**Battlefield reconnaissance aircraft, unmanned**

**Who and why**
- A small defence start-up must put its first aircraft with field units this year, then build 6 a year.
- Units work from one launcher truck, with no runway.

**What it carries**
- 60 kg: day and thermal pictures, laser ranging, a radar receiver (400 × 190 × 290 mm, 23 kg), a signals receiver (370 × 190 × 210 mm, 15 kg) and 10 kg spare. Together they draw 300 W at 28 V.
- Pictures in every direction round the aircraft, and from the horizon ahead to straight down.

**Flight**
- 4 hours aloft at about 40 m/s.
- Climb of 2.5 m/s at full mass.
- Stall no faster than 35 m/s; turns and gusts to 3 g.

**Launch**
- Our rail launcher releases at 42 m/s, peaks at 12 g and takes up to 400 kg.
- Its hooks push on four round studs, 34 mm across: two a side, 885 mm apart fore and aft. Hook centres stand 582 mm apart across the aircraft.

**Coming down**
- Any field, with no run over 100 m and no second vehicle. At most 8 g.
- It must come down by itself if the flight computer or main power fails.

**Transport and weather**
- Span up to 7.5 m; no piece longer than 3.8 m when taken apart.
- 0 to 45 °C, rain and dust.

**Supply**
- Every engine on sale in this class is under foreign export control, so we cannot use one.
- The maker is a machine and sheet shop that also forms plastics. It cannot lay up glass or carbon laminate, and six a year will not pay for costly tooling.

**Cost**
- A premium product: performance and delivery come before price.

## Design

## What the launcher and the field ask

At 400 kg and 12 g the launcher pushes with 400 × 12 × 9.81 = 47 kN, or 11.8 kN a stud. Touchdown at 8 g is 31 kN.

The wing follows from the stall. A span of 6.64 m and a chord of 0.70 m give 4.65 m². With a lift coefficient of 1.2, 400 kg stalls at √(2 × 3,924 / (1.225 × 4.65 × 1.2)) = 34 m/s. A 0.60 m chord would stall at 37 m/s, which is too fast.

For power I assume a glide ratio of 10 and a propeller efficiency of 0.7. At 40 m/s, drag takes 15.7 kW and the climb 9.8 kW, so the shaft must give 36 kW, plus about 3 kW for generator and cooling fan.

## Choosing the shape, the landing and the drive

| Choice | Option | Result at the limits |
|---|---|---|
| Layout | Propeller in the nose | Blades and exhaust ahead of the cameras; the receivers lose the nose |
| | Pusher, one tail boom | The boom must pass outside a 530 mm blade radius |
| | **Pusher, two booms** | Clear view ahead; about 70 mm from blade tip to the nearest boom bolt |
| Landing | Skids on grass | 34² / (2 × 0.3 × 9.81) = 196 m of run |
| | Net | Needs a second vehicle |
| | **Parachute and two air bags** | 35 kg, no run |
| Engine | Boxer twin | Leaves a rocking couple that shakes the cameras |
| | **One-rotor Wankel** | Its imbalance only rotates; two weights cancel it |
| Drive | Direct | 8,000 rpm × 1.06 m: tips at 444 m/s, supersonic |
| | **Toothed belt, 32 : 56** | 4,571 rpm, tips at 254 m/s |

## Carrying 12 g through a plastic-skinned pod

ABS shells give the shape; metal and plywood carry the load. Each pair of studs sits on one 25.4 mm bar of 7075 that runs right across the pod, so the bending at its two ends balances within the bar. The hook pushes 31 mm outside the longeron: 11.8 kN × 31 mm / 1,609 mm³ = 227 MPa. The bar bears on the longeron's 4 mm wall at 116 MPa.

Five plywood frames join four aluminium longerons. The pod is 530 mm wide, which fits between the hooks and leaves room for the 400 mm receiver in the nose.

With full tanks and only 50 kg of payload, the nose would be about 1.3 kg too light. The main battery's screws therefore also hold a 4 mm steel plate of 1.6 kg under the nose shelf.

## A wing that comes off at the pod

Each half has a 50 × 88 × 4 mm box spar of 7075, held by two 20 mm pins in a centre box. Spread evenly, 3 g at 400 kg bends the spar by 8.5 kN m at the outer pin: 8.5 kN m / 23,700 mm³ = 359 MPa, against a yield of about 500. The front parachute shackles hang on the inner wing pins, and the rear ones on the lugs that pin the rear spars.

ABS grows more than aluminium, so the skins lie on the spar in 1 mm of elastic polyurethane.

## An engine this shop can cut

The chamber displaces 3√3 × 11.6 × 71.5 × 75.2 = 324 cm³. At 49 N m and 8,000 rpm the engine gives 41 kW. Its housings are milled from plate, so no castings are needed.

It hangs behind the firewall, so the launch pulls it off its mounts. Each of the four M10 bolts therefore runs through a rubber cushion on each side of the firewall, and a 54 mm washer cannot pass the 32 mm hole. No rubber bond carries load.

A sloping 410 × 320 mm radiator, hung through the cowl's floor, should pass about 1.2 kg/s of air: 1.2 × 1,005 × 35 K = 42 kW, for about 40 kW of heat. A belted fan blows air through the rotor.

## Control surfaces and camera ball

One hollow profile serves all five surfaces. Hinge moments are taken at 50 m/s (1,531 Pa), with coefficients of 0.25 for the ailerons and 0.3 for the others.

| Axis | Needs, N m | Servo gives, N m |
|---|---|---|
| Aileron | 11 | 17 |
| Elevator | 10 | 13.5 (9 through a 50 : 75 linkage) |
| Rudder | 4.4 | 9 |

The 300 mm ball pans endlessly through a slip ring and tilts from +10° to −110°. Each axis has a direct-drive motor rated at 1.4 N m. About 0.1 kg m² at 7 rad/s² needs 0.7 N m. The three sensors, a gyro and a trim weight balance about the tilt axis.

## Materials and processes for six a year

| Pieces | Material | Process and what it asks |
|---|---|---|
| Side, wing and tail skins, nose, cowls | ABS | Vacuum forming: open shapes; one upper skin fits both wings |
| Belly, plastic hatches | ABS | Laser, hot bending: bends in one direction |
| Frames, firewall, most ribs | Plywood | Laser to 12 mm, router at 18 mm: flat |
| Main spars, centre box | 7075 | Sawn box section, reamed |
| Longerons, booms | 6061 | Sawn section, drilled in jigs |
| Ailerons, elevator, rudders | PVC | Sawn from one profile |
| Engine housings | 6061, coated | Milled from plate |
| Rotor | Cast iron | Milled from continuous-cast bar |
| Shaft, gears | 42CrMo4 | Turned, cut, hardened |
| Propeller | Beech | Routed, one face then the other |
| Fuel tanks | HDPE | Rotational moulding |
| Ball shell | ASA | Printed |
| Trays, scoop | 5052 | Laser, folded |

Servos, bearings, belts, radiator, carburettor, cameras, radios, batteries, parachute and bags are bought.

## Power that outlives the main bus

A 25 A generator and a 32 Ah battery feed a fused board. The recovery controller has its own 24 V battery. It stops the engine, opens the latches and fires the bags if the flight computer goes silent.

Looms follow both pod walls, part at plugs at the wing roots and run aft inside the booms. Short hoses join pump, engine and radiator.

## Building and servicing

1. Build the engine on the bench.
2. Bond the frames to the lower longerons and bolt the engine to the firewall.
3. Fit tanks, decks, bags, trays and centre box, then the upper longerons and skins.
4. Pin the wings; bolt on booms and tail; add turret, parachute, hatches, cowls and propeller.

With the wings off, each tank lifts out behind the centre box. The two upper engine bolts lie behind the parachute tub and the two lower ones behind the rear air bag, so tub and bag come out before the engine.

## Check against the brief

| Target | Verdict |
|---|---|
| 60 kg payload | Met for the ball and both receivers. The spare 10 kg is allotted to the middle tray, which has no fixings for it yet and only about 250 × 75 mm free behind its boxes, too little for 10 kg as dense as the receivers: missed until those boxes are rearranged to make room, the tray has bolt holes and its rubber mounts are worked out for another 10 × 12 × 9.81 = 1.2 kN; then to be tested |
| 300 W | Met: the payload outlet gives 15 A × 28 V = 420 W, of which the video transmitter takes 80 W and leaves 340 W; after all listed loads the generator's 700 W leaves 154 W for servos and oil pump |
| View | Missed in part: clear to the sides, down and ahead, since the temperature probe, whose tip would show under the belly, stands on top of the pod; aft, the deeper belly hides about 5° below the horizon and the scoop about 7°, and two strakes hide narrow strips beside the nose. Question to the buyer: is it enough if the aircraft turns briefly to show what belly, scoop and strakes hide? |
| 4 hours | To be tested: 53 litres is 39 kg; about 25 kW at 0.35 kg/kWh gives 4.5 hours |
| Climb 2.5 m/s | To be tested: about 39 of 41 kW; at 45 °C the engine gives only about 41 × √(288 / 318) = 39 kW, so mass or drag must fall to leave a margin |
| Stall 35 m/s | To be tested: 34 m/s calculated at 400 kg, but 34 × √(318 / 288) = 36 m/s at 45 °C: missed there unless full mass stays under 385 kg |
| 3 g | Spar 359 of about 500 MPa; whole wing to be load-tested |
| 400 kg | Met on paper: 305 + 10 + 39 = 354 kg on budget and 386 kg by the tally below, both under 400; all pieces must be weighed before release |
| Launcher studs | Met: 34 mm, 885 mm apart, 2 × 291 = 582 mm across |
| 12 g | Bars hold at 227 of about 500 MPa, longerons at 116 of about 275; the wings' own inertia and the engine's pull on the firewall must be worked out, then tested |
| Landing run, one truck | Met: 0 of 100 m under the parachute, and no net to carry; the canopy's release in wind is to be tested |
| 8 g touchdown | To be drop-tested, once sink rate, bag stroke and the parachute's opening load are worked out |
| Recovery by itself | Circuit provided; to be tested |
| Span, longest piece | Met: 6.67 of 7.5 m over the lamps; wing half 3.34 of 3.8 m |
| 0 to 45 °C, rain, dust | To be tested, above all cooling and the skin bonds; the rotor's fan needs a dust filter, which isn't in the model yet |
| Engine supply | Met: made in the shop |
| Six a year | Not costed: there are no casting dies or injection moulds, but two plastic profiles need extrusion dies, and the formed skins and fuel tanks need moulds, all to be priced before release |
| Cost | Not costed |
| First aircraft this year | Not shown: engine and tests need a dated plan |

These weak spots stay open:

- **Mass.** A tally of the pieces suggests 337 kg dry instead of 305. Full, that would be 386 kg, 6 kg too much for a 380 kg parachute. The scales decide on the mass, but the parachute is in any case one rated for 400 kg, the most that the launcher takes. It weighs 21 kg, and the tub and the door's latch leave it 346 × 346 × 335 mm, or 39 litres. It must therefore be ordered press-packed, at 0.54 kg a litre.
- **Ground clearance.** The fixed ball hangs 125 mm below the keel, and the scoop nearly as low. The bags must stay full until the aircraft is lifted. If they vent to soften the landing, they need a closed inner chamber, not in the model yet.
- **Ground running.** The radiator has no fan, so the launcher truck carries a blower, which is set up before the scoop for long runs on the rail. Its size must be worked out, and the buyer asked for room on the truck.
- **Rotor cooling.** The air should remove about 9 kW, where 8 to 10 is needed. The test bed must prove it; if 10 kW is needed, the fan must grow.

To the buyer: the model that follows still has the middle tray without room or fixings for the spare 10 kg. This must be put right before we release the aircraft.

design.py (build123d, millimetres) builds the pieces and their assembly, and ends with product, the parts list, where each made piece names the folder of its shop programs. Its other words: bodies: what moves as one, the first standing still; joins: how the copies of a body hold; joints: a tree, each at 0 in the pose drawn; stops: copies that meet at the end of a range; loops: pins that close a linkage; couples: gears, screws, belts and cables; cables: drawn only; order: each copy with the way it comes from, and how far; show: about six seconds of the product at work; yearly: how many are made in a year; spec: the ratings, loads, sizes and flows of such a product; drives: what moves each axis; tools: tool points with their payload; balances: it walks, flies, swims or balances. Part 1 of 6:

FILE: design.py
"""Rail-launched reconnaissance aircraft with a rotary engine and a pusher propeller.

x runs along the span to port, y aft from the wing's leading edge, z up from the bottom of the turret."""
import math
from functools import cache

from build123d import *


X, Y, Z = Vector(1, 0, 0), Vector(0, 1, 0), Vector(0, 0, 1)
SIDES = (1, -1)  # port, starboard
BOND = 0.1  # glue line
GRIP, FIRM_GRIP, HOT_GRIP = 0.02, 0.04, 0.07  # a bearing's interference in its seat: at rest, turning under its load, and hot in aluminium
LOW = (Align.CENTER, Align.CENTER, Align.MIN)
PITCH = {3: 0.5, 4: 0.7, 5: 0.8, 6: 1, 8: 1.25, 10: 1.5, 12: 1.75, 14: 1.5, 20: 1.5, 24: 2, 32: 1.5}
CLEAR = {3: 3.4, 4: 4.5, 5: 5.5, 6: 6.6, 8: 9, 10: 11}
FLATS = {5: 8, 6: 10, 8: 13, 10: 16, 12: 18, 20: 30}
WASHERS = {"Washer M5": (5.3, 10, 1), "Washer M6": (6.4, 12, 1.6), "Large washer M4": (4.3, 12, 1), "Large washer M5": (5.3, 15, 1.2), "Large washer M8": (8.4, 24, 2),
           "Large washer M12": (13, 37, 3), "Bonded seal M6": (6.7, 11, 1)}  # bore, outside, thickness

# Wing
WING_Z = 575  # its flat underside
WING_ROOT, WING_END, WING_WALL, WING_EDGE = 265.5, 3265, 2.5, 700
LEADING_Z = 26
WING_UPPER = ((20, -40), (100, -25), (320.2, -25), 48, (1050, -15.5))  # radius and turn of each arc from the leading edge; flat over the spar
WING_LOWER = ((20, 60), (50, 20), (180, 10))
OUTER_RIBS_X = (710, 1250, 1800, 2040, 2450, 2860, 3259)
NOSE_RIBS_X, WING_RIBS_X = (270, 590, *OUTER_RIBS_X), (368, 458, 548, *OUTER_RIBS_X)  # close together where the boom twists the wing
RIB_T, ROOT_RIB_T, TIP_RIB_T, TIP_WALL = 6, 18, 4, 2
SPAR_Y, SPAR_W, SPAR_H, SPAR_WALL = 198, 50, 88, 4
SPAR_BOND = 1.1  # the skins are bonded with elastic polyurethane, this thick on the metal spar, so that they can grow and shrink on it
SPAR_Z = WING_Z + WING_WALL + SPAR_BOND + SPAR_H / 2
STRINGER, STRINGERS_Y, NOSE_STRIP_Y = 10, (318, 408), 10  # stringers keep the skins from wrinkling, and a strip joins them at the nose
STRINGER_RUNS = {"Inner stringer": (OUTER_RIBS_X[0], OUTER_RIBS_X[2] + RIB_T), "Outer stringer": (OUTER_RIBS_X[3], WING_END - BOND)}
BOX_W, BOX_H, BOX_WALL = 61, 99, 5  # centre box
WING_PINS_X, WING_PIN_D, PIN_EYE = (35, 230), 20, 20
REAR_SPAR_W, REAR_SPAR_ROOT, REAR_PIN_X, REAR_PIN_Z, REAR_PIN_D, SPAR_PLATE_T = 25, 165, 215, 27, 16, 2
SHACKLE_BAR, SHACKLE_PIN, SHACKLE_JAW, SHACKLE_BOW, SHACKLE_RISE = 10, 11, 17, 26, 28  # bow shackle, 1 t; its bow takes 25 mm webbing
WING_CABLE_Y, WING_CABLE_Z = 275, 45
LAMP_Y = 230
TAIL_LAMP_X, TAIL_LAMP_RISE, LEAD_D, LEAD_Z = 80, 16, 5, 446  # on the starboard rudder; its lead comes through the fin's spar

# Control surfaces: one hollow profile serves for all five
NOSE_R, EDGE_R, WEDGE, PROFILE_WALL = 20, 1.5, 7.5, 1.8
EDGE_X = (NOSE_R - EDGE_R) / math.sin(math.radians(WEDGE))
PORTS = ((55, 8.6), (55, -8.6))  # screw ports, for the end caps
ROOT_PLUG, ROOT_PLUG_L, HORN_SCREWS = (10, 100), 25, ((22, 0), (82, 0))  # it fills the profile's root and takes the horn's torque
HINGE_ROD_D, ROD_WAY_D, LUG_T, LUG_REACH, LUG_SCREWS, SHROUD = 8, 9, 12, 32, (-12, 12), 12
HINGE_SLOTS, HINGE_SLOT_END, ROD_ROOM = (LUG_T + 0.6, LUG_T + 9), 14, 5  # the lug by the horn locates the surface; the others and the rod float as it warms
AILERON_X, AILERON_Y, AILERON_L, AILERON_HINGES = 1836, 560, 1415, (90, 710, 1330)
ELEVATOR_L, ELEVATOR_HINGES = 1100, (70, 550, 1030)
RUDDER_L, RUDDER_HINGES, RUDDER_LIFT = 470, (60, 410), 8
HORN_T, CAP_T, ARM_L, ELEVATOR_HORN_L, ARM_Z, SQUARE = 4, 1.5, 50, 75, 14, 10
PUSHROD_L, THROTTLE_ROD_L, ROD_END_L = 160, 85, 27
SERVOS = {"large": (58, 124, 137), "medium": (38, 81, 114), "small": (28, 69, 102)}  # thick, wide, long
SERVO_HATCH_Z, SERVO_HATCH_L, SERVO_HATCH_LAND, RAIL_W, RAIL_T, RAIL_SCREWS = 4, 170, 18, 26, 4, (15, 85, 155)
REAR_SPAR_Y = AILERON_Y - LUG_REACH - REAR_SPAR_W

# Pod
POD_HALF, POD_WALL, CHINE_R, SHOULDER_R = 265, 3, 22, 40
POD_FRONT, POD_BACK, BELLY_Z, KEEL_Z = -1150, 1000, 230, 125
RAMP_Y, RAMP_ANGLE, RAMP_R = 94, 45, (20, 60)
POD_INNER = POD_HALF - POD_WALL - BOND
UPPER_LONGERON, LOWER_LONGERON, LONGERON_WALL, LONGERON_TIP = (25, 25), (30, 50), 4, 23
UPPER_Z, DECK_Z, DECK_T, DECK_SCREW_X = SPAR_Z + BOX_H / 2 + 0.1, 355, 3, 246
SEAM_Z, HATCH_SCREW_Z, TOP_Z, SHELL_SCREW = 682, 690, 739, 15
FRAMES = {  # front face, thickness, bottom
    "nose": (POD_FRONT, 12, BELLY_Z), "bay": (-486, 12, BELLY_Z), "main": (SPAR_Y - BOX_W / 2 - 18, 18, 176),
    "rear": (REAR_SPAR_Y - 18, 18, KEEL_Z), "firewall": (POD_BACK - 18, 18, KEEL_Z)}
LOOM_X, LOOM_Z = 243, (420, 455, 490)  # cable ways along both walls
SHELF_Z, SHELF_T, SHELF_TENON_X, GUSSET_X = 375, 12, (100, 205), 150  # in the nose
GUSSET_TENONS_Y, GUSSET_TENON_Z = ((-1260, -1200), (-1440, -1380)), (275, 335)
HATCHES = {"front": (POD_FRONT, -480, 5), "payload": (-480, 158, 5), "tank": (158, 494, 3), "parachute": (494, POD_BACK, 4)}  # from, to, screws a side
NOSE_WALL = 2.5
NOSE_ROWS = (  # y, half width, bottom, top, lower and upper corner radius
    (POD_FRONT - 0.5, POD_HALF, BELLY_Z, TOP_Z, CHINE_R, SHOULDER_R), (-1185, 264.3, 230.7, 738.3, 22, 40), (-1240, 258.5, 241, 723, 22, 45), (-1300, 250, 256, 704, 22, 50),
    (-1420, 218, 291, 656, 23, 56), (-1530, 172, 330, 596, 25, 56), (-1610, 126, 364, 540, 27, 50), (-1665, 82, 391, 494, 26, 37),
    (-1695, 46, 410, 465, 19, 22), (-1708, 17, 424, 448, 10, 10))
COWL_ROWS = (
    (POD_BACK + 0.5, POD_HALF, KEEL_Z, TOP_Z, CHINE_R, SHOULDER_R), (1032, 264.5, 125.5, 738.5, 22, 40), (1130, 254, 150, 716, 45, 135),
    (1230, 238, 200, 692, 70, 175), (1320, 218, 262, 672, 90, 180), (1350, 210, 286, 664, 95, 178))
COWL_END, CLIP_X, LOW_CLIP_X, CLIP_HOLE, SHIELD_T = 1320, 40, 226, 17.5, 0.5
INLET_X, INLET_END, INLET_HIGH, INLET_R = 211, 1255, 125, 20  # the radiator and its scoop hang through the cowl
COWL_VENTS = [(y, z) for y in (1190, 1230, 1270) for z in (350, 400, 450, 500)]
COWL_SLOT_Y, COWL_SLOT_Z, COWL_SLOT_R = (1055, 1220), 585, 10  # along the shoulder, where the hot air gathers
DOOR, DOORS_Y, DOOR_OPEN = 350, (-835, 750), 150  # bag and parachute doors
LEAF_SCREWS, LATCH_SCREWS, KEEPER_SCREWS = ((-60, 18), (60, 18)), ((0, -186), (0, -212)), ((-12, -157), (12, -157))
LATCH_Y, LATCH_Z, LATCH_STROKE, BOLT_TIP, BOLT_L, KEEPER_Y = (-220, -178), -17, 15, -161, 40, -170  # drawn back, the bolt is clear of the opening
LAUNCH_Y, LAUNCH_Z, LAUNCH_D, LAUNCH_HOLE = (-340, 545), 328, 25.4, 25.5
STRAKE_X, STRAKE_Y, STRAKE_L, STRAKE_H, STRAKE_T, STRAKE_SCREWS = 260, -1140, 250, 160, 3, (25, 110, 195)
PITOT_Y, PROBE_Y, MAST_DOUBLER_T = -710, -420, 2
PANEL = {"Ignition switch": (-600, 560), "Arming switch": (-660, 560), "Master switch": (-720, 560), "Ground power socket": (-790, 560), "Fuel coupling": (540, 530)}  # in the port side
LINK_AERIAL_Y, VIDEO_AERIAL = -330, (-170, -548)  # on the payload hatch, and under the front deck behind the plastic belly
FUEL_VENT, BAY_DRAINS = (222, 535), ((200, 465), (-200, 465))  # in the belly
BRIDLE_X, BRIDLE_SLOT_X = (60, 90), 197  # where the front and rear legs leave the parachute bay, and where the rear legs pass the hatch

# Tank, decks and boxes
TANK, TANK_R, TANK_WALL, FILLER_Y, FILLER_D = (456, 155, 426), 32, 4, 19, 32  # two hold 53 litres; with the wings off, each lifts out behind the centre box
TANKS_Y = [(SPAR_Y - BOX_W / 2 + REAR_SPAR_Y - 18 + s * TANK[1]) / 2 for s in (-1, 1)]
STRAPS_Y, STRAP_T, STRAP_W = (TANKS_Y[0], TANKS_Y[1] - 27), 1.5, 30
DECKS = {"front": (-1130, -490), "middle": (-470, 145), "rear": (565, 968)}
BAG_SCREW, TUB_T, TUB_H = 162, 1.2, 300
BEAM, BEAM_WALL, BEAM_HALF = 30, 4, 257  # two over each bag bear up against the longerons; they take 16 kN at 200 MPa
BEAMS_Y, BAG_Z, BAG_PLATE_T = [y + s * BAG_SCREW for y in DOORS_Y for s in (-1, 1)], DECK_Z - LONGERON_WALL - BEAM, 12
BUFFER_H, TRAY_T, TRAY_HALF, BUFFER_X, BUSH_D = 20, 3, 222, 203, 16
TRAYS = {"front": (-1128, -500), "middle": (-464, -250)}
TRAY_Z = DECK_Z + DECK_T + BUFFER_H
BOXES = {  # what carries it, where, size
    "Signals receiver": ("front", (0, -1025), (370, 190, 210)), "Flight computer": ("front", (-95, -825), (170, 150, 130)),
    "Link radio": ("front", (95, -825), (170, 150, 160)), "Inertial unit": ("front", (-110, -630), (130, 120, 110)),
    "Air data unit": ("middle", (-125, -380), (90, 90, 50)), "Turret drive": ("middle", (0, -380), (120, 110, 60)),
    "Recovery battery": ("middle", (125, -380), (90, 100, 95)), "Recovery controller": ("middle", (-125, -292), (100, 70, 50)),
    "Radar receiver": ("shelf", (0, -1250), (400, 190, 290)), "Main battery": ("shelf", (0, -1443), (280, 180, 190)), "Video transmitter": ("nose", (0, 308), (200, 90, 140)),
    "Ignition unit": ("firewall", (-150, 630), (90, 60, 40)), "Regulator": ("firewall", (150, 630), (90, 60, 40)),
    "Oil tank": ("firewall", (-35, 635), (130, 100, 80)), "Header tank": ("firewall", (67.5, 635), (65, 100, 80)),
    "Fuel pump": ("firewall", (0, 248), (110, 50, 55)), "Radiator": ("firewall", (0, 176), (410, 70, 250))}
MORE_PLUGS = {"Link radio": 3, "Video transmitter": 2, "Fuel pump": 1}  # coaxial sockets, and the pump's lead
BALLAST_T = 4  # a steel plate under the main battery's shelf balances the full tanks
CORE_L, CORE_T, CORE_SLOPE, CORE_TANK, CORE_WAYS = 320, 40, 30, 22, 37  # the radiator's core slopes down aft, between a tank at each side
SHROUD_T, HOSE_STUB_Z = 2, 92  # the shroud over the core leads its air out under the cowl
SCOOP_T, SCOOP_SCREWS, SCOOP_FOOT_X, SCOOP_LAND = 1.5, (70, 180, 290), 70, 12  # screws: along each tank, and in the core's foot
BOARD, BOARD_AT, BOARD_HOLES, STANDOFF_H = (160, 100, 1.6), (85, -620), (150, 90), 8
BOARD_PLUGS = {"battery": (56, -40), "avionics": (33, -40), "payload": (10, -40), "command": (-18, -40), "recovery": (-50, -40),
               "generator": (56, 40), "port": (33, 40), "starboard": (10, 40), "engine": (-13, 40), "recovery battery": (-58, 40), "arming": (-44, 29)}
BELLY_WAY = (192, -600)

# Booms and tail
BOOM_X, BOOM_W, BOOM_H, BOOM_WALL, BOOM_R, BOOM_FRONT, BOOM_BACK = 650, 80, 120, 2, 8, 140, 2800
BOOM_Z = WING_Z - BOOM_H / 2
BOOM_BOLTS_Y, BOOM_CABLE_Y, FITTING_T, DOUBLER_T = (248, 478), 362, 24, 6
FITTING_PAD, FRONT_SCREWS_Z, REAR_SCREWS_Z = 45, (-20, 20), (14, 31)  # the boom seats on two pads of the fitting, which is screwed to both spars
POST_D, POST_HOLE, POST_WALL, CRUSH_D, CRUSH_WALL = 25.4, 25.5, 2, 10, 1.5
SKID_Y, SKID_L, SKID_H, SKID_POSTS_Y = 370, 400, 300, (300, 440)
GUARD_Y, GUARD_H, GUARD_T, GUARD_BOLTS = 1472, 335, 5, ((0, 30), (0, -30))
AERIAL_Y, AERIAL_SCREWS = 1980, (-55, 55)
TAIL_Y, TAIL_HINGE_Y, TAIL_HALF, TAIL_T, TAIL_WALL, END_RIB_T = 2240, 2660, 727, 44, 2, 3
TAIL_NOSE = ((8, -55), (60, -23), (270, -12))
TAIL_Z = WING_Z + TAIL_T / 2
TAIL_SPAR_Y, TAIL_RIBS_X, TAIL_POSTS_Y, TAIL_CABLE_Y, HARD_RIB_T = 2345, (-350, -60, 60, 350), (2395, 2586), 2432, 45
TAIL_REAR_Y = TAIL_HINGE_Y - LUG_REACH - REAR_SPAR_W
FIN_Y, FIN_H, FIN_SWEEP, FIN_RIB_Z, FIN_RIB_T = 2280, 480, 15.5, 205, 9
FIN_Z = WING_Z + TAIL_T
STUB_L = TAIL_HALF - ELEVATOR_L / 2 - 12 - CAP_T

# Engine, about its own shaft: z aft from the trochoid housing's front face, y up
GENERATING_R, THROW, OFFSET, CHAMBER_W = 71, 11.6, 0.5, 75.2
HOUSING, HOUSING_R, SIDE_T = (176, 220), 60, 38
RING_R, RING_STRAIGHT = 75, 22  # line of the studs and water ways
STUD_ANGLES, DOWELS = (22, 56, 90, 124, 158), ((64, 86), (-64, -86))
COLD_WAYS, HOT_WAYS, PLUG_WAYS, PLUG_BOSS = (39, 73, 107), ((31, 47), (65, 81), (99, 115)), ((133, 149), (167, 171)), 20  # water: holes by the inlet lobe, slots by the exhaust lobe and round the plugs
DOWEL_TIGHT, DOWEL_SLIP = 7.98, 8.03
SEAL_RINGS_R, GALLERY_W, GALLERY_DEEP = (66, 84), 10, 12
PORT_Y, PORT_D, PORT_SCREW, PLUG_Y = 26, 30, (16, 25), 18
WATER_PORT, AIR_PORT = (14, 12.5), (32, 28)  # thread, bore; the air port is the fan's throat
AIR_Z, AIR_FACE, AIR_DUCT_Y, AIR_DUCT_R = SIDE_T / 2, 5, (6, 44), 11  # two ducts in each side housing, between the studs
AIR_OPENING_D, AIR_TIP_X, AIR_TIP_R = 60, 27, 15  # the eye-shaped opening stays inside the side seals' track
AIR_POCKET_R, AIR_POCKET_TIP_R = 47, 36  # under the running face: round the shaft, and toward the ducts
AIR_POCKET_DEEP, AIR_DUCT_DEEP = {"front": 17.5, "drive": 19}, {"front": 54, "drive": 50}
AIR_HOSE_D, AIR_HOSE_OUT, AIR_BORE, BARB_BORE, BARB_L = 48, 53, 44, 45, 20  # wire-wound silicone ducting, and its barbs
DIFFUSER_L, DIFFUSER_THROAT, DIFFUSER_NECK, AIR_FLATS = 70, 27, 40, 36  # the fitting on the fan
ELBOW_HALF, ELBOW_SCREW, ELBOW_LOW, ELBOW_HIGH, ELBOW_STEP, ELBOW_OUT, ELBOW_WALL, ELBOW_WEB = 57, 50, 21, 52, 4, 27, 3, 9  # its low end passes under the throttle's arm
MODULE, PINION_TEETH, RING_TEETH, GEAR_W, RING_GEAR_D, PINION_SPIGOT_D = 1, 46, 69, 10, 84, 72
ROTOR_W, ROTOR_CORNER, RECESS_FLOOR, RECESS_W = 75, 71.15, 42.5, 46  # the flanks run 0.35 off the housing; compression 8.9 : 1
ROTOR_FLANK = ROTOR_CORNER - 2 * THROW
APEX_W, APEX_H, APEX_TIP, APEX_FLOOR, APEX_ROOF, SPRING_T = 3, 8, 71.35, 60.85, 35, 0.8
APEX_L, CORNER_D, CORNER_R, CORNER_H, CORNER_DEEP = CHAMBER_W - 0.06, 11, 62.5, 5, 6.5  # corner seals join the side seals to the apex seals
SIDE_GROOVE, SIDE_SPRING = (2.56, 3), (26, 1.6, 0.4)  # wide, and deep at the springs; long, wide, thick
LOBE_D, LOBE_Z, LOBE_FILLET, NEEDLE_D, NEEDLE_Z = 60, (18, 54), 3, 72, (17, 52)
SHOULDER_D, CLIP_GROOVE = 66, (75, 2.65)  # in the rotor: DIN 472 groove
AIR_WAY, AIR_SLOT_W, AIR_SLOTS = ((47.5, 10, 13), (44.5, 20, 9)), 36, (12, 21)  # behind each apex, two arcs: radius, half angle, width; depth of the slots to it at the front and under the gear
JOURNAL_D, SHAFT_D, SEAT_D, KEY_W = 30, 35, 28, 8
BEARING_D, BEARING_W, MAIN_W, MAIN_PROUD = 62, 16, 20, 2  # 6206; the main bearings, 22206, follow the shaft as it bends, and centre their covers
COVER_D, COVER_T, COVER_SCREW_R, HUB_D = 98, 8, 43, 40
DRIVE_FACE = CHAMBER_W + SIDE_T
PINION_FACE = DRIVE_FACE + 6
WHEEL_D, WHEEL_Z, BELT_Z, BELT_W = 220, (135.2, 149.2), (152, 190), 36
PICKUP_R, PICKUP_ANGLE, ADVANCE, TRIGGER_H = 102, 232, 30, 6  # one pin in the wheel passes the pickup, so many degrees before top dead centre
BELT_PITCH, BELT_TEETH, SMALL_TEETH, LARGE_TEETH, BELT_LAND = 8, 85, 32, 56, 0.686
GROOVE_R, GROOVE_SINK, GROOVE_FLARE, GROOVE_TIP = 2.63, 0.98, 7, 0.88  # ISO 13050 H8M
PROP_RISE, AXLE_THROW, AXLE_D, TOWER_R = 161.09, 3, 36, 36  # the belt's centre distance; the eccentric that tightens it
LARGE_Z, HUB_D_OUT, HUB_SCREW_R = (144, 205), 104, 43
PROP_Y, PROP_T, PROP_BOLT_R, PROP_PILOT, PROP_PITCH = 1475, 70, 40, 25, 800
BLADE_ROWS = ((0, 124, 84), (60, 120, 80), (130, 102, 50), (210, 98, 27), (300, 108, 18), (390, 94, 13), (470, 70, 10), (530, 38, 7))  # radius, chord, thickness
WEIGHT_Z, WEIGHT_R, WEIGHT_ROUND = (-69, -54), 60.5, 53  # with the balance wheel, it balances the rotor
SHEAVE_Z, SHEAVE_D, SHEAVES_D, BELTS_Z = (-93, -69), {"pump": 80, "fan": 115}, {"pump": 70, "fan": 28}, {"pump": -87, "fan": -75}
RIBS, RIB_PITCH, RIB_ANGLE, RIB_FLAT, RIB_FLOOR = 4, 2.34, 40, 0.4, 0.5  # ISO 9982 PJ; the belts are elastic, for fixed centres
PUMP_AT, FAN_AT = (-145, 90), (-151, -108)
PUMP_R, PUMP_CHAMBER, PUMP_IMPELLER, FAN_IMPELLER = 44, 32, (29, 6), (56, 12)  # impellers: radius, vanes; both turn anticlockwise, as the shaft does
FAN_BACK, FAN_HIGH, FAN_GRIP = 6, 18, 0.05  # the fan impeller's back plate, its height, and its interference on the spindle
VOLUTE_R, VOLUTE = 82, ((78, -90), (73, -90), (67, -90), (58, -60))  # radius and turn of each arc, from the throat back to the tongue
SCROLL_WALL, SCROLL_T, THROAT_T, THROAT_L, FAN_EYE, FAN_POCKET = 5, 25, 40, 36, 50, (22, 60, 22)  # the pocket lightens the housing: radii, depth
PUMP_OUTLET, FAN_OUTLET = Vector(23, PUMP_R, 11), Vector(66, AIR_PORT[1] / 2 - VOLUTE_R, THROAT_T / 2)
CASE_T, CASE_DEEP, GASKET_T, SPINDLE_D = 32, 21, 0.5, 12
SPINDLE_BEARING_Z, PUMP_SEAL_Z, WEEP_ANGLE = (-57, -18), (-13, -1), 225  # what passes the seal drains between the two
PILLAR_SPIGOT = (12, 6)  # at both ends, to centre the generator's stator on the shaft
PILLARS, MOUNT_Z, ISOLATORS, ISOLATOR_H = [(x, y) for x in (74, -74) for y in (112, -112)], (-116, -96), [(x, y) for x in (170, -170) for y in (133, -133)], 30
CUSHION_D, CUSHION_BORE, CUSHION_SPIGOT, CUSHION_LIP, REBOUND_H = 50, 24, 32, 6, 20  # the firewall is squeezed between two rubber cushions on each mount's bolt
MOUNT_SLEEVE_D, MOUNT_SLEEVE_WALL, SNUBBER_D, SNUBBER_T = 18, 3.5, 54, 4  # the sleeve sets the squeeze; the washer cannot pass the firewall
STATOR_D, STATOR_STACK, MAGNET_BORE = 85, 13, 51  # frameless machine 85 x 13
CARB_X, THROTTLE_Z = 122, 102
THROTTLE_SERVO_AT = (CARB_X, PORT_Y + THROTTLE_ROD_L)
EXHAUST_D, EXHAUST_OUT, EXHAUST_R, EXHAUST_BACK, EXHAUST_DROOP, WRAP_T = 35, 30, 55, 120, 20, 6
PORT_FACE = HOUSING[0] / 2 + GASKET_T
ENGINE_Y, ENGINE_Z = POD_BACK + SHIELD_T + ISOLATOR_H - MOUNT_Z[0], 420
PROP_FACE = PROP_Y - PROP_T / 2 - ENGINE_Y

# Turret, about the ball's centre
TURRET_Y, BALL_R, BALL_HALF, BALL_WALL, WELL_D, COLLAR_H = -75, 150, 74, 3.6, 306, 40
DISC_X, DISC_T, DISC_R, DISC_SCREW_R = 62, 5, 126, 120
YOKE_X, YOKE_T, YOKE_R, YOKE_W, BRIDGE_T, CHEEK_SCREW_R = 76, 12, 123, 90, 12, 104
DRUM_D, DRUM_FLANGE, DRUM_SCREW_R, LID_SCREW_R, LID_Z, OUTPUT_SCREW_R, CLAMP_SCREW_R = 100, (8, 14), 55.5, 46.3, (49, 58.5), 22, 20
TURRET_PLATE_T, TURRET_BUFFERS = 6, [(x, y) for x in (178, 142, -142, -178) for y in (110, -110)]
STOP_R, STOP_ANGLE, TILT = 48, 220, (-110, 10)  # a pin in a slot ends the tilt
PAN_Z = TRAY_Z - BALL_R - DRUM_FLANGE[1]
BALL_UNITS = {  # height, place along the tilt axis, body, lens, window; all that looks out lies on or under the tilt axis, clear of the collar
    "Thermal camera": (0, 0, (170, 76), 64, 72), "Day camera": (-70, -27, (110, 54), 40, 56), "Rangefinder": (-70, 30, (110, 54), 26, 40), "Rate gyro": (70, -27, (110, 54), 0, 0)}
SENSORS = [name for name in BALL_UNITS if BALL_UNITS[name][4]]
TRIM, TRIM_T = (50, 54, 100), 12  # half length, from and to; with the gyro it balances the ball
SLIP_H, SLIP_HALF, SLIP_T = 70, 70, 4


# ---------------------------------------------------------------- sketches and features used throughout

def way(degrees):
    return Vector(math.cos(math.radians(degrees)), math.sin(math.radians(degrees)))


def circle_of(radius, count, first=0):
    return [tuple(way(first + 360 * k / count) * radius)[:2] for k in range(count)]


def corners(width, height):
    return [(a * width / 2, b * height / 2) for a in (1, -1) for b in (1, -1)]


def spread(first, last, count):
    return [first + (last - first) * k / (count - 1) for k in range(count)]


def on(point, out=Z, across=None):
    """A place whose z points out of the face."""
    return Location(Plane(Vector(point), x_dir=across, z_dir=out))


def flat(points):
    return Face(Wire.make_polygon([Vector(p) for p in points]))


def window(x0, x1, y0, y1, radius=0):
    with BuildSketch() as sketch:
        with Locations(((x0 + x1) / 2, (y0 + y1) / 2)):
            RectangleRounded(x1 - x0, y1 - y0, radius) if radius else Rectangle(x1 - x0, y1 - y0)
    return sketch.face()


def disc(x, y, radius):
    return Face(Wire.make_circle(radius, Plane((x, y, 0))))


def lever(a, radius_a, b, radius_b):
    """Two circles and the tangents between them."""
    a, b = Vector(a), Vector(b)
    along = math.degrees(math.atan2((b - a).Y, (b - a).X))
    side = math.degrees(math.acos((radius_a - radius_b) / (b - a).length))
    p = [c + way(along + turn) * r for c, r, turn in ((a, radius_a, side), (a, radius_a, 180), (a, radius_a, -side), (b, radius_b, -side), (b, radius_b, 0), (b, radius_b, side))]
    return Face(Wire([Edge.make_three_point_arc(*p[:3]), Edge.make_line(p[2], p[3]), Edge.make_three_point_arc(*p[3:]), Edge.make_line(p[5], p[0])]))


def curve(start, heading, steps, left=0, to=None):
    """Lines (a length) and arcs (radius, turn) that run on tangentially, set off to the left; a last line runs to x = to."""
    p, edges = Vector(start) + way(heading + 90) * left, []
    for step in steps:
        if isinstance(step, tuple):
            radius = math.copysign(step[0], step[1]) - left
            centre = p + way(heading + 90) * radius
            edges.append(Edge.make_three_point_arc(p, *(centre - way(heading + 90 + step[1] * f) * radius for f in (0.5, 1))))
            heading += step[1]
        else:
            edges.append(Edge.make_line(p, p + way(heading) * step))
        p = edges[-1] @ 1
    return edges + ([Edge.make_line(p, p + way(heading) * ((to - p.X) / way(heading).X))] if to else [])


def between(first, second):
    """The face between two curves that run side by side."""
    ends = [(first[0] @ 0, second[0] @ 0), (first[-1] @ 1, second[-1] @ 1)]
    return Face(Wire([*first, *second, *(Edge.make_line(a, b) for a, b in ends if (a - b).length > 1e-4)]))


def bent(start, heading, steps, thickness):
    """The section of a bent sheet, which lies to the left of the curve."""
    return between(curve(start, heading, steps), curve(start, heading, steps, thickness))


def bow(half, rise, thickness):
    """The section of a leaf spring as it sits, for bent()."""
    radius = (half ** 2 + (rise - thickness) ** 2) / (2 * (rise - thickness))
    turn = math.degrees(math.asin(half / radius))
    return (-half, 0), turn, [(radius, -2 * turn)], thickness


def arc_slot(centre, radius, first, last, width):
    with BuildSketch() as sketch:
        SlotArc(Edge.make_three_point_arc(*(Vector(centre) + way(a) * radius for a in spread(first, last, 3))), width)
    return sketch.face()


def rounded(points):
    """An outline through (x, y, radius)."""
    with BuildSketch() as sketch:
        add(flat([p[:2] for p in points]))
        for x, y, radius in points:
            fillet(sketch.vertices().sort_by_distance((x, y, 0))[0], radius)
    return sketch.face()


def turned(points, edge=0.5):
    """Half the section of a turned piece from (radius, z), anticlockwise, with its outside corners chamfered; (radius, z, 0) stays sharp."""
    out = []
    for a, b, c in zip(points[-1:] + points[:-1], points, points[1:] + points[:1]):
        u, v, sharp, b = Vector(b) - Vector(a), Vector(c) - Vector(b), len(b) > 2, Vector(b)
        broken = edge and not sharp and b.X > 0 and u.normalized().cross(v.normalized()).Z > 0.99 and min(u.length, v.length) > 2.2 * edge
        out += [b - u.normalized() * edge, b + v.normalized() * edge] if broken else [b]
    return Plane.XZ * flat(out)


def sleeve(bore, outside, z0, z1, edge=0.5):
    return turned([(bore / 2, z0), (outside / 2, z0), (outside / 2, z1), (bore / 2, z1)], edge)


def pull(section, plane, start, end, mode=Mode.ADD):
    """Extrudes a section that lies in the plane from start to end along its normal."""
    return extrude([plane.offset(start) * face for face in section.faces()], amount=end - start, dir=plane.z_dir, mode=mode)


def cut(section, plane, start, end):
    return pull(section, plane, start, end, Mode.SUBTRACT)


def drill(points, out, diameter, depth, pointed=False):
    with Locations(*(on(p, out) for p in points)):
        Cylinder(diameter / 2, depth, align=(Align.CENTER, Align.CENTER, Align.MAX), mode=Mode.SUBTRACT)
    if pointed:
        with Locations(*(on(Vector(p) - out * depth, -out) for p in points)):
            Cone(diameter / 2, 0, 0.3 * diameter, align=LOW, mode=Mode.SUBTRACT)


def tap(points, out, size, depth):
    """A blind thread, with the pilot hole three pitches deeper."""
    drill(points, out, size, depth)
    drill(points, out, round(size - PITCH[size] + 0.01, 1), depth + 3 * PITCH[size])


def at_z(points, z):
    return [(x, y, z) for x, y in points]


def mirrored(piece):
    with BuildPart() as part:
        mirror(piece, Plane.YZ)
    return part.part


def plate(section, thickness, holes=()):
    """A flat piece on z = 0; holes: (points, diameter)."""
    with BuildPart() as part:
        pull(section, Plane.XY, 0, thickness)
        for points, diameter in holes:
            drill(at_z(points, thickness), Z, diameter, thickness)
    return part.part


def round_piece(section):
    with BuildPart() as part:
        revolve(section, Axis.Z)
    return part.part


def tube(outside, wall, length):
    return round_piece(sleeve(outside - 2 * wall, outside, 0, length, 0))


def hexagon(flats):
    return flat(circle_of(flats / math.sqrt(3), 6))


# ---------------------------------------------------------------- standard parts

@cache
def cap_screw(d, length):
    head, key = {3: (5.5, 2.5), 4: (7, 3), 5: (8.5, 4), 6: (10, 5), 8: (13, 6), 10: (16, 8)}[d]
    with BuildPart() as part:
        revolve(turned([(0, -length), (d / 2, -length), (d / 2, 0), (head / 2, 0), (head / 2, d), (0, d)], 0), Axis.Z)
        cut(hexagon(key), Plane.XY, d / 2, d)
    return part.part


@cache
def button_screw(d, length):
    head, key = {3: (5.7, 2), 4: (7.6, 2.5), 5: (9.5, 3), 6: (10.5, 4)}[d]
    high = 0.55 * d
    with BuildPart() as part:
        revolve(turned([(0, -length), (d / 2, -length), (d / 2, 0), (head / 2, 0), (head / 2, 0.2 * high), (0.38 * head, 0.7 * high), (0.23 * head, high), (0, high)], 0), Axis.Z)
        cut(hexagon(key), Plane.XY, 0.4 * high, high)
    return part.part


@cache
def sunk_screw(d, length):
    with BuildPart() as part:
        revolve(turned([(0, -length), (d / 2, -length), (d / 2, -0.62 * d), (1.12 * d, 0), (0, 0)], 0), Axis.Z)
        cut(hexagon(0.62 * d), Plane.XY, -0.35 * d, 0)
    return part.part


@cache
def tapping_screw(d, length):
    return round_piece(turned([(0, -length), (0.1 * d, -length), (d / 2, 0.8 * d - length), (d / 2, 0), (0.95 * d, 0), (0.95 * d, 0.48 * d), (0.63 * d, 0.83 * d), (0, 0.83 * d)], 0))


@cache
def nut(d, height):
    return plate(hexagon(FLATS[d]), height, [([(0, 0)], d)])


@cache
def lock_nut(d):
    metal, height = {5: (4.7, 6.2), 6: (5.2, 7), 8: (6.8, 9.2), 10: (8.4, 11.4), 12: (10.8, 14.4)}[d]
    with BuildPart() as part:
        add(nut(d, metal))
        revolve(turned([(d / 2, metal), (0.47 * FLATS[d], metal), (0.4 * FLATS[d], height), (d / 2, height)], 0), Axis.Z)
    return part.part


@cache
def dome_nut(d):
    with BuildPart() as part:
        pull(hexagon(FLATS[d]), Plane.XY, 0, 0.8 * d)
        pull(disc(0, 0, 0.475 * FLATS[d]), Plane.XY, 0.8 * d, 2 * d - 0.475 * FLATS[d])
        with Locations((0, 0, 2 * d - 0.475 * FLATS[d])):
            Sphere(0.475 * FLATS[d])
        drill([(0, 0, 0)], -Z, d, 1.2 * d)
    return part.part


def make_rivet_nut():
    """M4, as set behind a wall of the boom."""
    return round_piece(turned([(2, -10), (3, -10), (3, -3.2), (4, -3.2), (4, -BOOM_WALL), (3, -BOOM_WALL), (3, 0), (4.5, 0), (4.5, 1), (2.35, 1), (2.35, -5.5), (2, -5.5)], 0))


@cache
def ring(bore, outside, width, edge=0):
    return round_piece(sleeve(bore, outside, 0, width, edge))


@cache
def pin(d, length):
    return round_piece(sleeve(0, d, 0, length, 0.4))


@cache
def rod(d, length):
    return round_piece(sleeve(0, d, -length, 0, 0))


def raceway(radius, width):
    return [(radius, 0.3 * width), (radius - 0.08 * width, 0.4 * width), (radius - 0.08 * width, 0.6 * width), (radius, 0.7 * width)]


def inner_ring(bore, outside, width):
    race = bore / 2 + 0.16 * (outside - bore)
    return round_piece(turned([(bore / 2, 0), (race, 0), *raceway(race, width), (race, width), (bore / 2, width)], 0.3))


def outer_ring(bore, outside, width):
    """With its rolling elements and shields, which stand back from the faces."""
    race, edge = bore / 2 + 0.16 * (outside - bore) + 0.03, outside / 2 - 0.16 * (outside - bore)
    return round_piece(turned([(race, 0.4), (edge, 0.4), (edge, 0), (outside / 2 - 0.5, 0), (outside / 2, 0.5), (outside / 2, width - 0.5), (outside / 2 - 0.5, width),
                               (edge, width), (edge, width - 0.4), (race, width - 0.4), *raceway(race, width)[::-1]], 0))


@cache
def buffer(d, height, thread, stud, top):
    """Rubber mount with a stud below, and above another (top > 0) or a tapped hole."""
    return round_piece(turned([(0, -stud), (thread / 2, -stud), (thread / 2, 0), (d / 2, 0), (d / 2, 2), (d / 2 - 1, 3), (d / 2 - 1, height - 3), (d / 2, height - 2),
                               (d / 2, height), (thread / 2, height), (thread / 2, height + top), (0, height + top)], 0))


# ---------------------------------------------------------------- pod

def keel_steps(front=POD_FRONT, back=POD_BACK):
    upper, lower = (r * math.tan(math.radians(RAMP_ANGLE / 2)) for r in RAMP_R)
    ramp = (BELLY_Z - KEEL_Z) / way(RAMP_ANGLE).Y
    return [RAMP_Y - upper - front, (RAMP_R[0], -RAMP_ANGLE), ramp - upper - lower, (RAMP_R[1], RAMP_ANGLE), back - RAMP_Y - ramp * way(RAMP_ANGLE).X - lower]


def keel(inset=0, front=POD_FRONT, back=POD_BACK):
    """The belly's line in (y, z), with the step behind the turret."""
    return curve((front, BELLY_Z), 0, keel_steps(front, back), inset)


def hull_side(inset=0, past=0):
    """The solid that a side skin wraps; past carries it on beyond the trimmed edges."""
    front, back, top = POD_FRONT - past, POD_BACK + past, SEAM_Z - 0.5 + past
    with BuildPart() as part:
        pull(between(keel(inset, front, back), [Edge.make_line((front, top), (back, top))]), Plane.YZ, POD_HALF - CHINE_R - 1, POD_HALF - inset)
        fillet([e for e in part.faces().sort_by(Axis.X)[-1].edges() if e.bounding_box().max.Z < LAUNCH_Z], CHINE_R - inset)
    return part.part


def spar_openings():
    return Sketch([window(SPAR_Y - 28, SPAR_Y + 28, SPAR_Z - 48, SPAR_Z + 48, 4), window(REAR_SPAR_Y - 3, REAR_SPAR_Y + REAR_SPAR_W + 3, WING_Z, WING_Z + 58, 4)])


def side_skin(panel):
    with BuildPart() as part:
        add(hull_side())
        add(hull_side(POD_WALL, 10), mode=Mode.SUBTRACT)
        split(bisect_by=Plane.YZ.offset(POD_HALF - CHINE_R + 0.5))
        cut(spar_openings(), Plane.YZ, 250, 270)
        drill([(POD_HALF, y, LAUNCH_Z) for y in LAUNCH_Y], X, LAUNCH_HOLE + 1, 10)
        drill([(POD_HALF, WING_CABLE_Y, WING_Z + WING_CABLE_Z)], X, 24, 10)
        if panel:
            drill([(POD_HALF, y, z) for y, z in PANEL.values()], X, 12.2, 10)
    return part.part


def make_port_side_skin():
    return side_skin(True)


def make_starboard_side_skin():
    return mirrored(side_skin(False))


# The two doors ahead of the propeller are hinged along their port edges, and so open edge-on to the wind
DOOR_FRAMES = {"parachute": on((0, DOORS_Y[1], TOP_Z), Z, -Y), "front bag": on((0, DOORS_Y[0], BELLY_Z), -Z, -X), "rear bag": on((0, DOORS_Y[1], KEEL_Z), -Z, Y)}
FIXED_LEAF_SCREWS = [(x, DOOR / 2 + y) for x, y in LEAF_SCREWS]


def door_holes(name):
    """Screw holes round a door's opening, for its hinge and latch."""
    return [tuple((DOOR_FRAMES[name] * Pos(p)).position)[:2] for p in (*FIXED_LEAF_SCREWS, *LATCH_SCREWS)]


def strake_screws(side):
    return [(side * (STRAKE_X - 32), STRAKE_Y + y) for y in STRAKE_SCREWS]


def make_belly():
    with BuildPart() as part:
        pull(between(keel(), keel(POD_WALL)), Plane.YZ, CHINE_R - POD_HALF - 0.3, POD_HALF - CHINE_R + 0.3)
        for y in DOORS_Y:
            cut(window(-DOOR / 2, DOOR / 2, y - DOOR / 2, y + DOOR / 2, 12), Plane.XY, 0, LAUNCH_Z)
        drill(at_z(door_holes("front bag") + door_holes("rear bag"), LAUNCH_Z), Z, CLEAR[4], LAUNCH_Z)
        drill(at_z([FUEL_VENT], LAUNCH_Z), Z, BUSH_D, LAUNCH_Z)
        drill(at_z(BAY_DRAINS, LAUNCH_Z), Z, 10, LAUNCH_Z)
        drill([(0, TURRET_Y, LAUNCH_Z)], Z, WELL_D, LAUNCH_Z - BELLY_Z + 10)
        drill(at_z(strake_screws(1) + strake_screws(-1), LAUNCH_Z), Z, CLEAR[5], LAUNCH_Z)
    return part.part


def pod_section(half, bottom, top, low_r, high_r):
    with BuildSketch() as sketch:
        with Locations((0, (bottom + top) / 2)):
            Rectangle(2 * half, top - bottom)
        fillet(sketch.vertices().group_by(Axis.Y)[0], low_r)
        fillet(sketch.vertices().group_by(Axis.Y)[-1], high_r)
    return sketch.face()


def inside_rows(rows, wall):
    """The rows of a shell's inner face."""
    out = []
    for k, (y, half, bottom, top, low_r, high_r) in enumerate(rows):
        a, b = rows[max(k - 1, 0)], rows[min(k + 1, len(rows) - 1)]
        slopes = [abs(b[i] - a[i]) / abs(b[0] - a[0]) for i in (1, 2, 3)]
        back = wall * math.sin(math.atan(sum(slopes) / 3)) if 0 < k < len(rows) - 1 else wall * (k > 0)
        side, low, high = (wall * math.hypot(1, s) - s * back for s in slopes)
        out.append((y - math.copysign(back, b[0] - a[0]), half - side, bottom + low, top - high, low_r - min(side, low), high_r - min(side, high)))
    return out


def fairing(rows, wall=0):
    """A straight band between the first two rows, then a smooth body through the others."""
    band = [(r[0], r[1] - wall, r[2] + wall, r[3] - wall, r[4] - wall, r[5] - wall) for r in rows[:2]]
    band[0] = (band[0][0] + math.copysign(wall, rows[0][0] - rows[1][0]), *band[0][1:])
    rest = band[1:] + (inside_rows(rows[1:], wall) if wall else list(rows[1:]))[1:]
    with BuildPart() as part:
        for run in (band, rest):
            loft([Plane.XZ.offset(-r[0]) * pod_section(*r[1:]) for r in run])
    return part.part


def make_nose_shell():
    with BuildPart() as part:
        add(fairing(NOSE_ROWS))
        add(fairing(NOSE_ROWS, NOSE_WALL), mode=Mode.SUBTRACT)
        for s in SIDES:
            drill([(s * POD_HALF, POD_FRONT - SHELL_SCREW, z) for z in (LAUNCH_Z, HATCH_SCREW_Z)], X * s, CLEAR[4], 6)
    return part.part


def cowl_inlet(s):
    return window(*sorted((-2 * s * INLET_R, s * INLET_X)), POD_BACK - 2 * INLET_R, INLET_END, INLET_R)


def cowl_slot():
    return lever((COWL_SLOT_Y[0], COWL_SLOT_Z), COWL_SLOT_R, (COWL_SLOT_Y[1], COWL_SLOT_Z), COWL_SLOT_R)


@cache
def make_port_cowl():
    with BuildPart() as part:
        add(fairing(COWL_ROWS))
        add(fairing(COWL_ROWS, NOSE_WALL), mode=Mode.SUBTRACT)
        pull(window(0.5, 300, 0, 800), Plane.XZ, -COWL_END, -900, Mode.INTERSECT)
        drill([(POD_HALF, POD_BACK + SHELL_SCREW, z) for z in (LAUNCH_Z, HATCH_SCREW_Z)], X, CLEAR[4], 6)
        for x, z, out in ((CLIP_X, TOP_Z, Z), (LOW_CLIP_X, KEEL_Z, -Z)):
            drill([(x, POD_BACK + SHELL_SCREW, z)], out, CLEAR[4], 6)
        drill([(POD_HALF, y, z) for y, z in COWL_VENTS], X, 25, 60)
        cut(cowl_inlet(1), Plane.XY, KEEL_Z - 1, KEEL_Z + INLET_HIGH)
        cut(cowl_slot(), Plane.YZ, POD_HALF - 60, POD_HALF)
    return part.part


def make_starboard_cowl():
    return mirrored(make_port_cowl())


def hatch_screws(name):
    front, back, count = HATCHES[name]
    return spread(front + 40, back - 40, count)


HATCH_LEG = TOP_Z - SHOULDER_R - SEAM_Z
HATCH_SECTION = (POD_HALF, SEAM_Z), 90, [HATCH_LEG, (SHOULDER_R, 90), 2 * (POD_HALF - SHOULDER_R), (SHOULDER_R, 90), HATCH_LEG], POD_WALL


HATCH_CLIP_Y = REAR_SPAR_Y + SHELL_SCREW - SHIELD_T
REAR_LUG = Vector(REAR_PIN_X, REAR_SPAR_Y + REAR_SPAR_W + SPAR_PLATE_T + BOND, WING_Z + REAR_PIN_Z)
FRONT_EYE = Vector(WING_PINS_X[0], FRAMES["main"][0] - PIN_EYE, SPAR_Z)
REAR_EYE = REAR_LUG + Y * PIN_EYE


def both_sides(inner, outer, *heights):
    return [window(*sorted((s * inner, s * outer)), *heights) for s in SIDES]


def hatch(name):
    with BuildPart() as part:
        pull(bent(*HATCH_SECTION), Plane.XZ, 0.5 - HATCHES[name][1], -0.5 - HATCHES[name][0])
        drill([(POD_HALF, y, HATCH_SCREW_Z) for y in hatch_screws(name)], X, CLEAR[4], 2 * POD_HALF)
        if name == "front":
            drill([(0, PITOT_Y, TOP_Z)], Z, 12.5, POD_WALL)
        if name == "payload":
            drill([(0, y, TOP_Z) for y in (TURRET_Y, LINK_AERIAL_Y)], Z, 12.5, POD_WALL)  # satellite and link aerials
            drill([(0, PROBE_Y, TOP_Z)], Z, CLEAR[8], POD_WALL)
            cut(Sketch(both_sides(WING_PINS_X[0] - 15, WING_PINS_X[0] + 15, FRONT_EYE.Y - 8, HATCHES[name][1] + 10, 6)), Plane.XY, SEAM_Z, TOP_Z)  # bridle
        if name == "parachute":
            edge = DOORS_Y[1] - DOOR / 2
            cut(Sketch(both_sides(BRIDLE_X[0] - 15, BRIDLE_X[1] + 15, edge - 16, edge + 10, 6) + both_sides(BRIDLE_SLOT_X - 16, BRIDLE_SLOT_X + 16, REAR_EYE.Y - 9, REAR_EYE.Y + 9, 6)), Plane.XY, SEAM_Z, TOP_Z)
            drill([(s * CLIP_X, HATCH_CLIP_Y, TOP_Z) for s in SIDES], Z, CLEAR[4], POD_WALL)
            cut(window(-DOOR / 2, DOOR / 2, DOORS_Y[1] - DOOR / 2, DOORS_Y[1] + DOOR / 2, 12), Plane.XY, SEAM_Z, TOP_Z)
            drill(at_z(door_holes(name), TOP_Z), Z, CLEAR[4], POD_WALL)
    return part.part


def make_front_hatch():
    return hatch("front")


def make_payload_hatch():
    return hatch("payload")


def make_tank_hatch():
    return hatch("tank")


def make_parachute_hatch():
    return hatch("parachute")


def box_screws(name):
    _, (a, b), (length, width, _) = BOXES[name]
    return [(a + u, b + v) for u, v in corners(length - 20, width - 20)]


def screws_on(carrier):
    return [p for name in BOXES if BOXES[name][0] == carrier for p in box_screws(name)]


FIREWALL_BOLTS = [(x, ENGINE_Z + y) for x, y in ISOLATORS]
CLIP_IN = POD_WALL + BOND + CLIP_HOLE
CLIP_SCREWS = [(s * x, z) for x, z in ((CLIP_X, TOP_Z - CLIP_IN), (LOW_CLIP_X, KEEL_Z + CLIP_IN)) for s in SIDES]
FIREWALL_WAYS = [(-LOOM_X, z) for z in LOOM_Z] + [(LOOM_X, LOOM_Z[2])]

def frame_outline(name):
    inset = POD_WALL + BOND
    face = pod_section(POD_INNER, FRAMES[name][2] + inset, TOP_Z - inset, CHINE_R - inset + 14 * (name == "main"), SHOULDER_R - inset)
    for s in SIDES:
        for (wide, _), low, high in ((UPPER_LONGERON, UPPER_Z - 0.1, UPPER_Z + UPPER_LONGERON[1] + 0.3), (LOWER_LONGERON, DECK_Z - LOWER_LONGERON[1] - 0.1, DECK_Z + 0.1)):
            root = POD_INNER - wide - 0.1
            face -= [window(*sorted((s * root, s * 300)), low, high), disc(s * (root + 2.5), low + 2.5, 4), disc(s * (root + 2.5), high - 2.5, 4)]  # with corner reliefs
    return face


def frame(name, openings, holes, thickness=None):
    """A frame in its own plane: x across, y the height."""
    face = frame_outline(name)
    for opening in openings:
        face -= opening
    ways = (FIREWALL_WAYS, BUSH_D) if name == "firewall" else ([(s * LOOM_X, z) for s in SIDES for z in LOOM_Z], 20)
    return plate(face, thickness or FRAMES[name][1], [ways, *holes])


def make_nose_frame():
    mortises = (both_sides(SHELF_TENON_X[0] - BOND, SHELF_TENON_X[1] + BOND, SHELF_Z - SHELF_T - BOND, SHELF_Z + BOND)
                + both_sides(GUSSET_X - BOND, GUSSET_X + SHELF_T + BOND, GUSSET_TENON_Z[0] - BOND, GUSSET_TENON_Z[1] + BOND))
    return frame("nose", [window(-190, 190, 410, 690, 40), *mortises], [(screws_on("nose"), CLEAR[5])])


def make_nose_shelf():
    edge = [(235, POD_FRONT), (205, -1200), (205, -1350), (172, -1490), (150, -1540)]
    face = flat(edge + [(-x, y) for x, y in edge[::-1]]) + both_sides(*SHELF_TENON_X, POD_FRONT - 1, POD_FRONT + FRAMES["nose"][1])
    face -= [mortise for a, b in GUSSET_TENONS_Y for mortise in both_sides(GUSSET_X - BOND, GUSSET_X + SHELF_T + BOND, a - BOND, b + BOND)]
    return plate(face - window(-95, 95, -1310, -1195, 30) - window(-95, 95, -1495, -1390, 30), SHELF_T, [(screws_on("shelf"), CLEAR[5])])


def make_shelf_gusset():
    """In (y, z)."""
    under = SHELF_Z - SHELF_T
    face = flat([(POD_FRONT, 245), (POD_FRONT, under), (-1490, under), (-1490, 345), (-1420, 308), (-1290, 268)]) + window(POD_FRONT - 1, POD_FRONT + FRAMES["nose"][1], *GUSSET_TENON_Z)
    return plate(face + [window(a, b, under - 1, SHELF_Z - 0.3) for a, b in GUSSET_TENONS_Y], SHELF_T, [([(-1270, 315)], 40)])


def make_ballast_plate():
    """Under the nose shelf, on the main battery's screws."""
    length, width, _ = BOXES["Main battery"][2]
    return plate(window(-length / 2, length / 2, -width / 2, width / 2, 6), BALLAST_T, [(corners(length - 20, width - 20), CLEAR[5])])


def make_mast_doubler():
    return plate(window(-60, 60, -60, 60, 15), MAST_DOUBLER_T, [([(0, 0)], 12.5)])


def make_bay_frame():
    return frame("bay", [window(-210, 210, 370, 690, 40), window(-200, 200, 265, 325, 25)], [])


def make_main_frame():
    return frame("main", both_sides(25, 190, 235, 530, 40), [([(s * x, SPAR_Z) for s in SIDES for x in WING_PINS_X], WING_PIN_D + 0.5)])


def make_rear_frame():
    return frame("rear", [*both_sides(70, 190, 185, 540, 40), window(-140, 140, 590, 690, 30)], [([(s * REAR_PIN_X, REAR_LUG.Z) for s in SIDES], REAR_PIN_D + 0.2), (CLIP_SCREWS[:2], CLEAR[4])])


FIREWALL_HOLES = [(FIREWALL_BOLTS, CUSHION_SPIGOT), ([(-x, z) for x, z in screws_on("firewall")], CLEAR[5]), (CLIP_SCREWS, CLEAR[4])]


def make_firewall():
    return frame("firewall", [window(-110, 110, 310, 530, 50)], FIREWALL_HOLES)


def make_firewall_shield():
    return frame("firewall", [], FIREWALL_HOLES, SHIELD_T)


def angle_section(wide, high, wall):
    return flat([(0, 0), (wide, 0), (wide, wall), (wall, wall), (wall, high), (0, high)])


def make_cover_clip():
    with BuildPart() as part:
        pull(angle_section(*UPPER_LONGERON, LONGERON_WALL), Plane.YZ, -15, 15)
        drill([(0, SHELL_SCREW - SHIELD_T, LONGERON_WALL)], Z, 4, LONGERON_WALL)
        drill([(0, LONGERON_WALL, CLIP_HOLE)], Y, 4, LONGERON_WALL)
    return part.part


def deck_screws(name):
    return [y for y in spread(DECKS[name][0] + 25, DECKS[name][1] - 25, 3) if all(abs(y - beam) > BEAM for beam in BEAMS_Y)]


SHELL_SCREWS_Y = (POD_FRONT - SHELL_SCREW, POD_BACK + SHELL_SCREW)


@cache
def make_port_upper_longeron():
    with BuildPart() as part:
        pull(angle_section(*UPPER_LONGERON, LONGERON_WALL), Plane((POD_INNER, 0, UPPER_Z), -X, Y), POD_FRONT - LONGERON_TIP, POD_BACK + LONGERON_TIP)
        drill([(POD_INNER, y, HATCH_SCREW_Z) for y in [*SHELL_SCREWS_Y, *(y for name in HATCHES for y in hatch_screws(name))]], X, 4, LONGERON_WALL)
        drill([(DECK_SCREW_X, STRAPS_Y[1], UPPER_Z)], -Z, 6, LONGERON_WALL)  # for a long key, to the tank strap's screw
    return part.part


def make_starboard_upper_longeron():
    return mirrored(make_port_upper_longeron())


@cache
def make_port_lower_longeron():
    with BuildPart() as part:
        pull(angle_section(*LOWER_LONGERON, LONGERON_WALL), Plane((POD_INNER, 0, DECK_Z), -X, -Y), -POD_BACK - LONGERON_TIP, LONGERON_TIP - POD_FRONT)
        drill([(POD_INNER, y, LAUNCH_Z) for y in SHELL_SCREWS_Y], X, 4, LONGERON_WALL)
        drill([(POD_INNER, y, LAUNCH_Z) for y in LAUNCH_Y], X, LAUNCH_HOLE, LONGERON_WALL)
        drill([(DECK_SCREW_X, y, DECK_Z) for y in [*STRAPS_Y, *(y for name in DECKS for y in deck_screws(name))]], Z, 4, LONGERON_WALL)
        drill([(DECK_SCREW_X, y, DECK_Z) for y in BEAMS_Y], Z, CLEAR[5], LONGERON_WALL)
    return part.part


def make_starboard_lower_longeron():
    return mirrored(make_port_lower_longeron())


LAUNCH_HALF = POD_HALF + 34


def make_launch_bar():
    with BuildPart() as part:
        revolve(sleeve(0, LAUNCH_D, -LAUNCH_HALF, LAUNCH_HALF, 1), Axis.Z)
        for s in SIDES:
            tap([(0, 0, s * LAUNCH_HALF)], Z * s, 8, 18)
    return part.part


def make_launch_spool():
    return round_piece(turned([(LAUNCH_HOLE / 2, 0), (24, 0), (24, 5), (17, 12), (17, 40), (4.5, 40), (4.5, 34, 0), (LAUNCH_HOLE / 2, 34)]))


def strake_outline():
    """Along the aircraft from its front edge, and down from the bend."""
    with BuildSketch() as sketch:
        with BuildLine():
            Polyline((4, -95), (0, 0), (STRAKE_L, 0))
            SagittaArc((STRAKE_L, 0), (75, 9 - STRAKE_H), 16)
            SagittaArc((75, 9 - STRAKE_H), (4, -95), 20)
        make_face()
    return sketch.face()


STRAKE_FOOT = [(9, 90), 38]
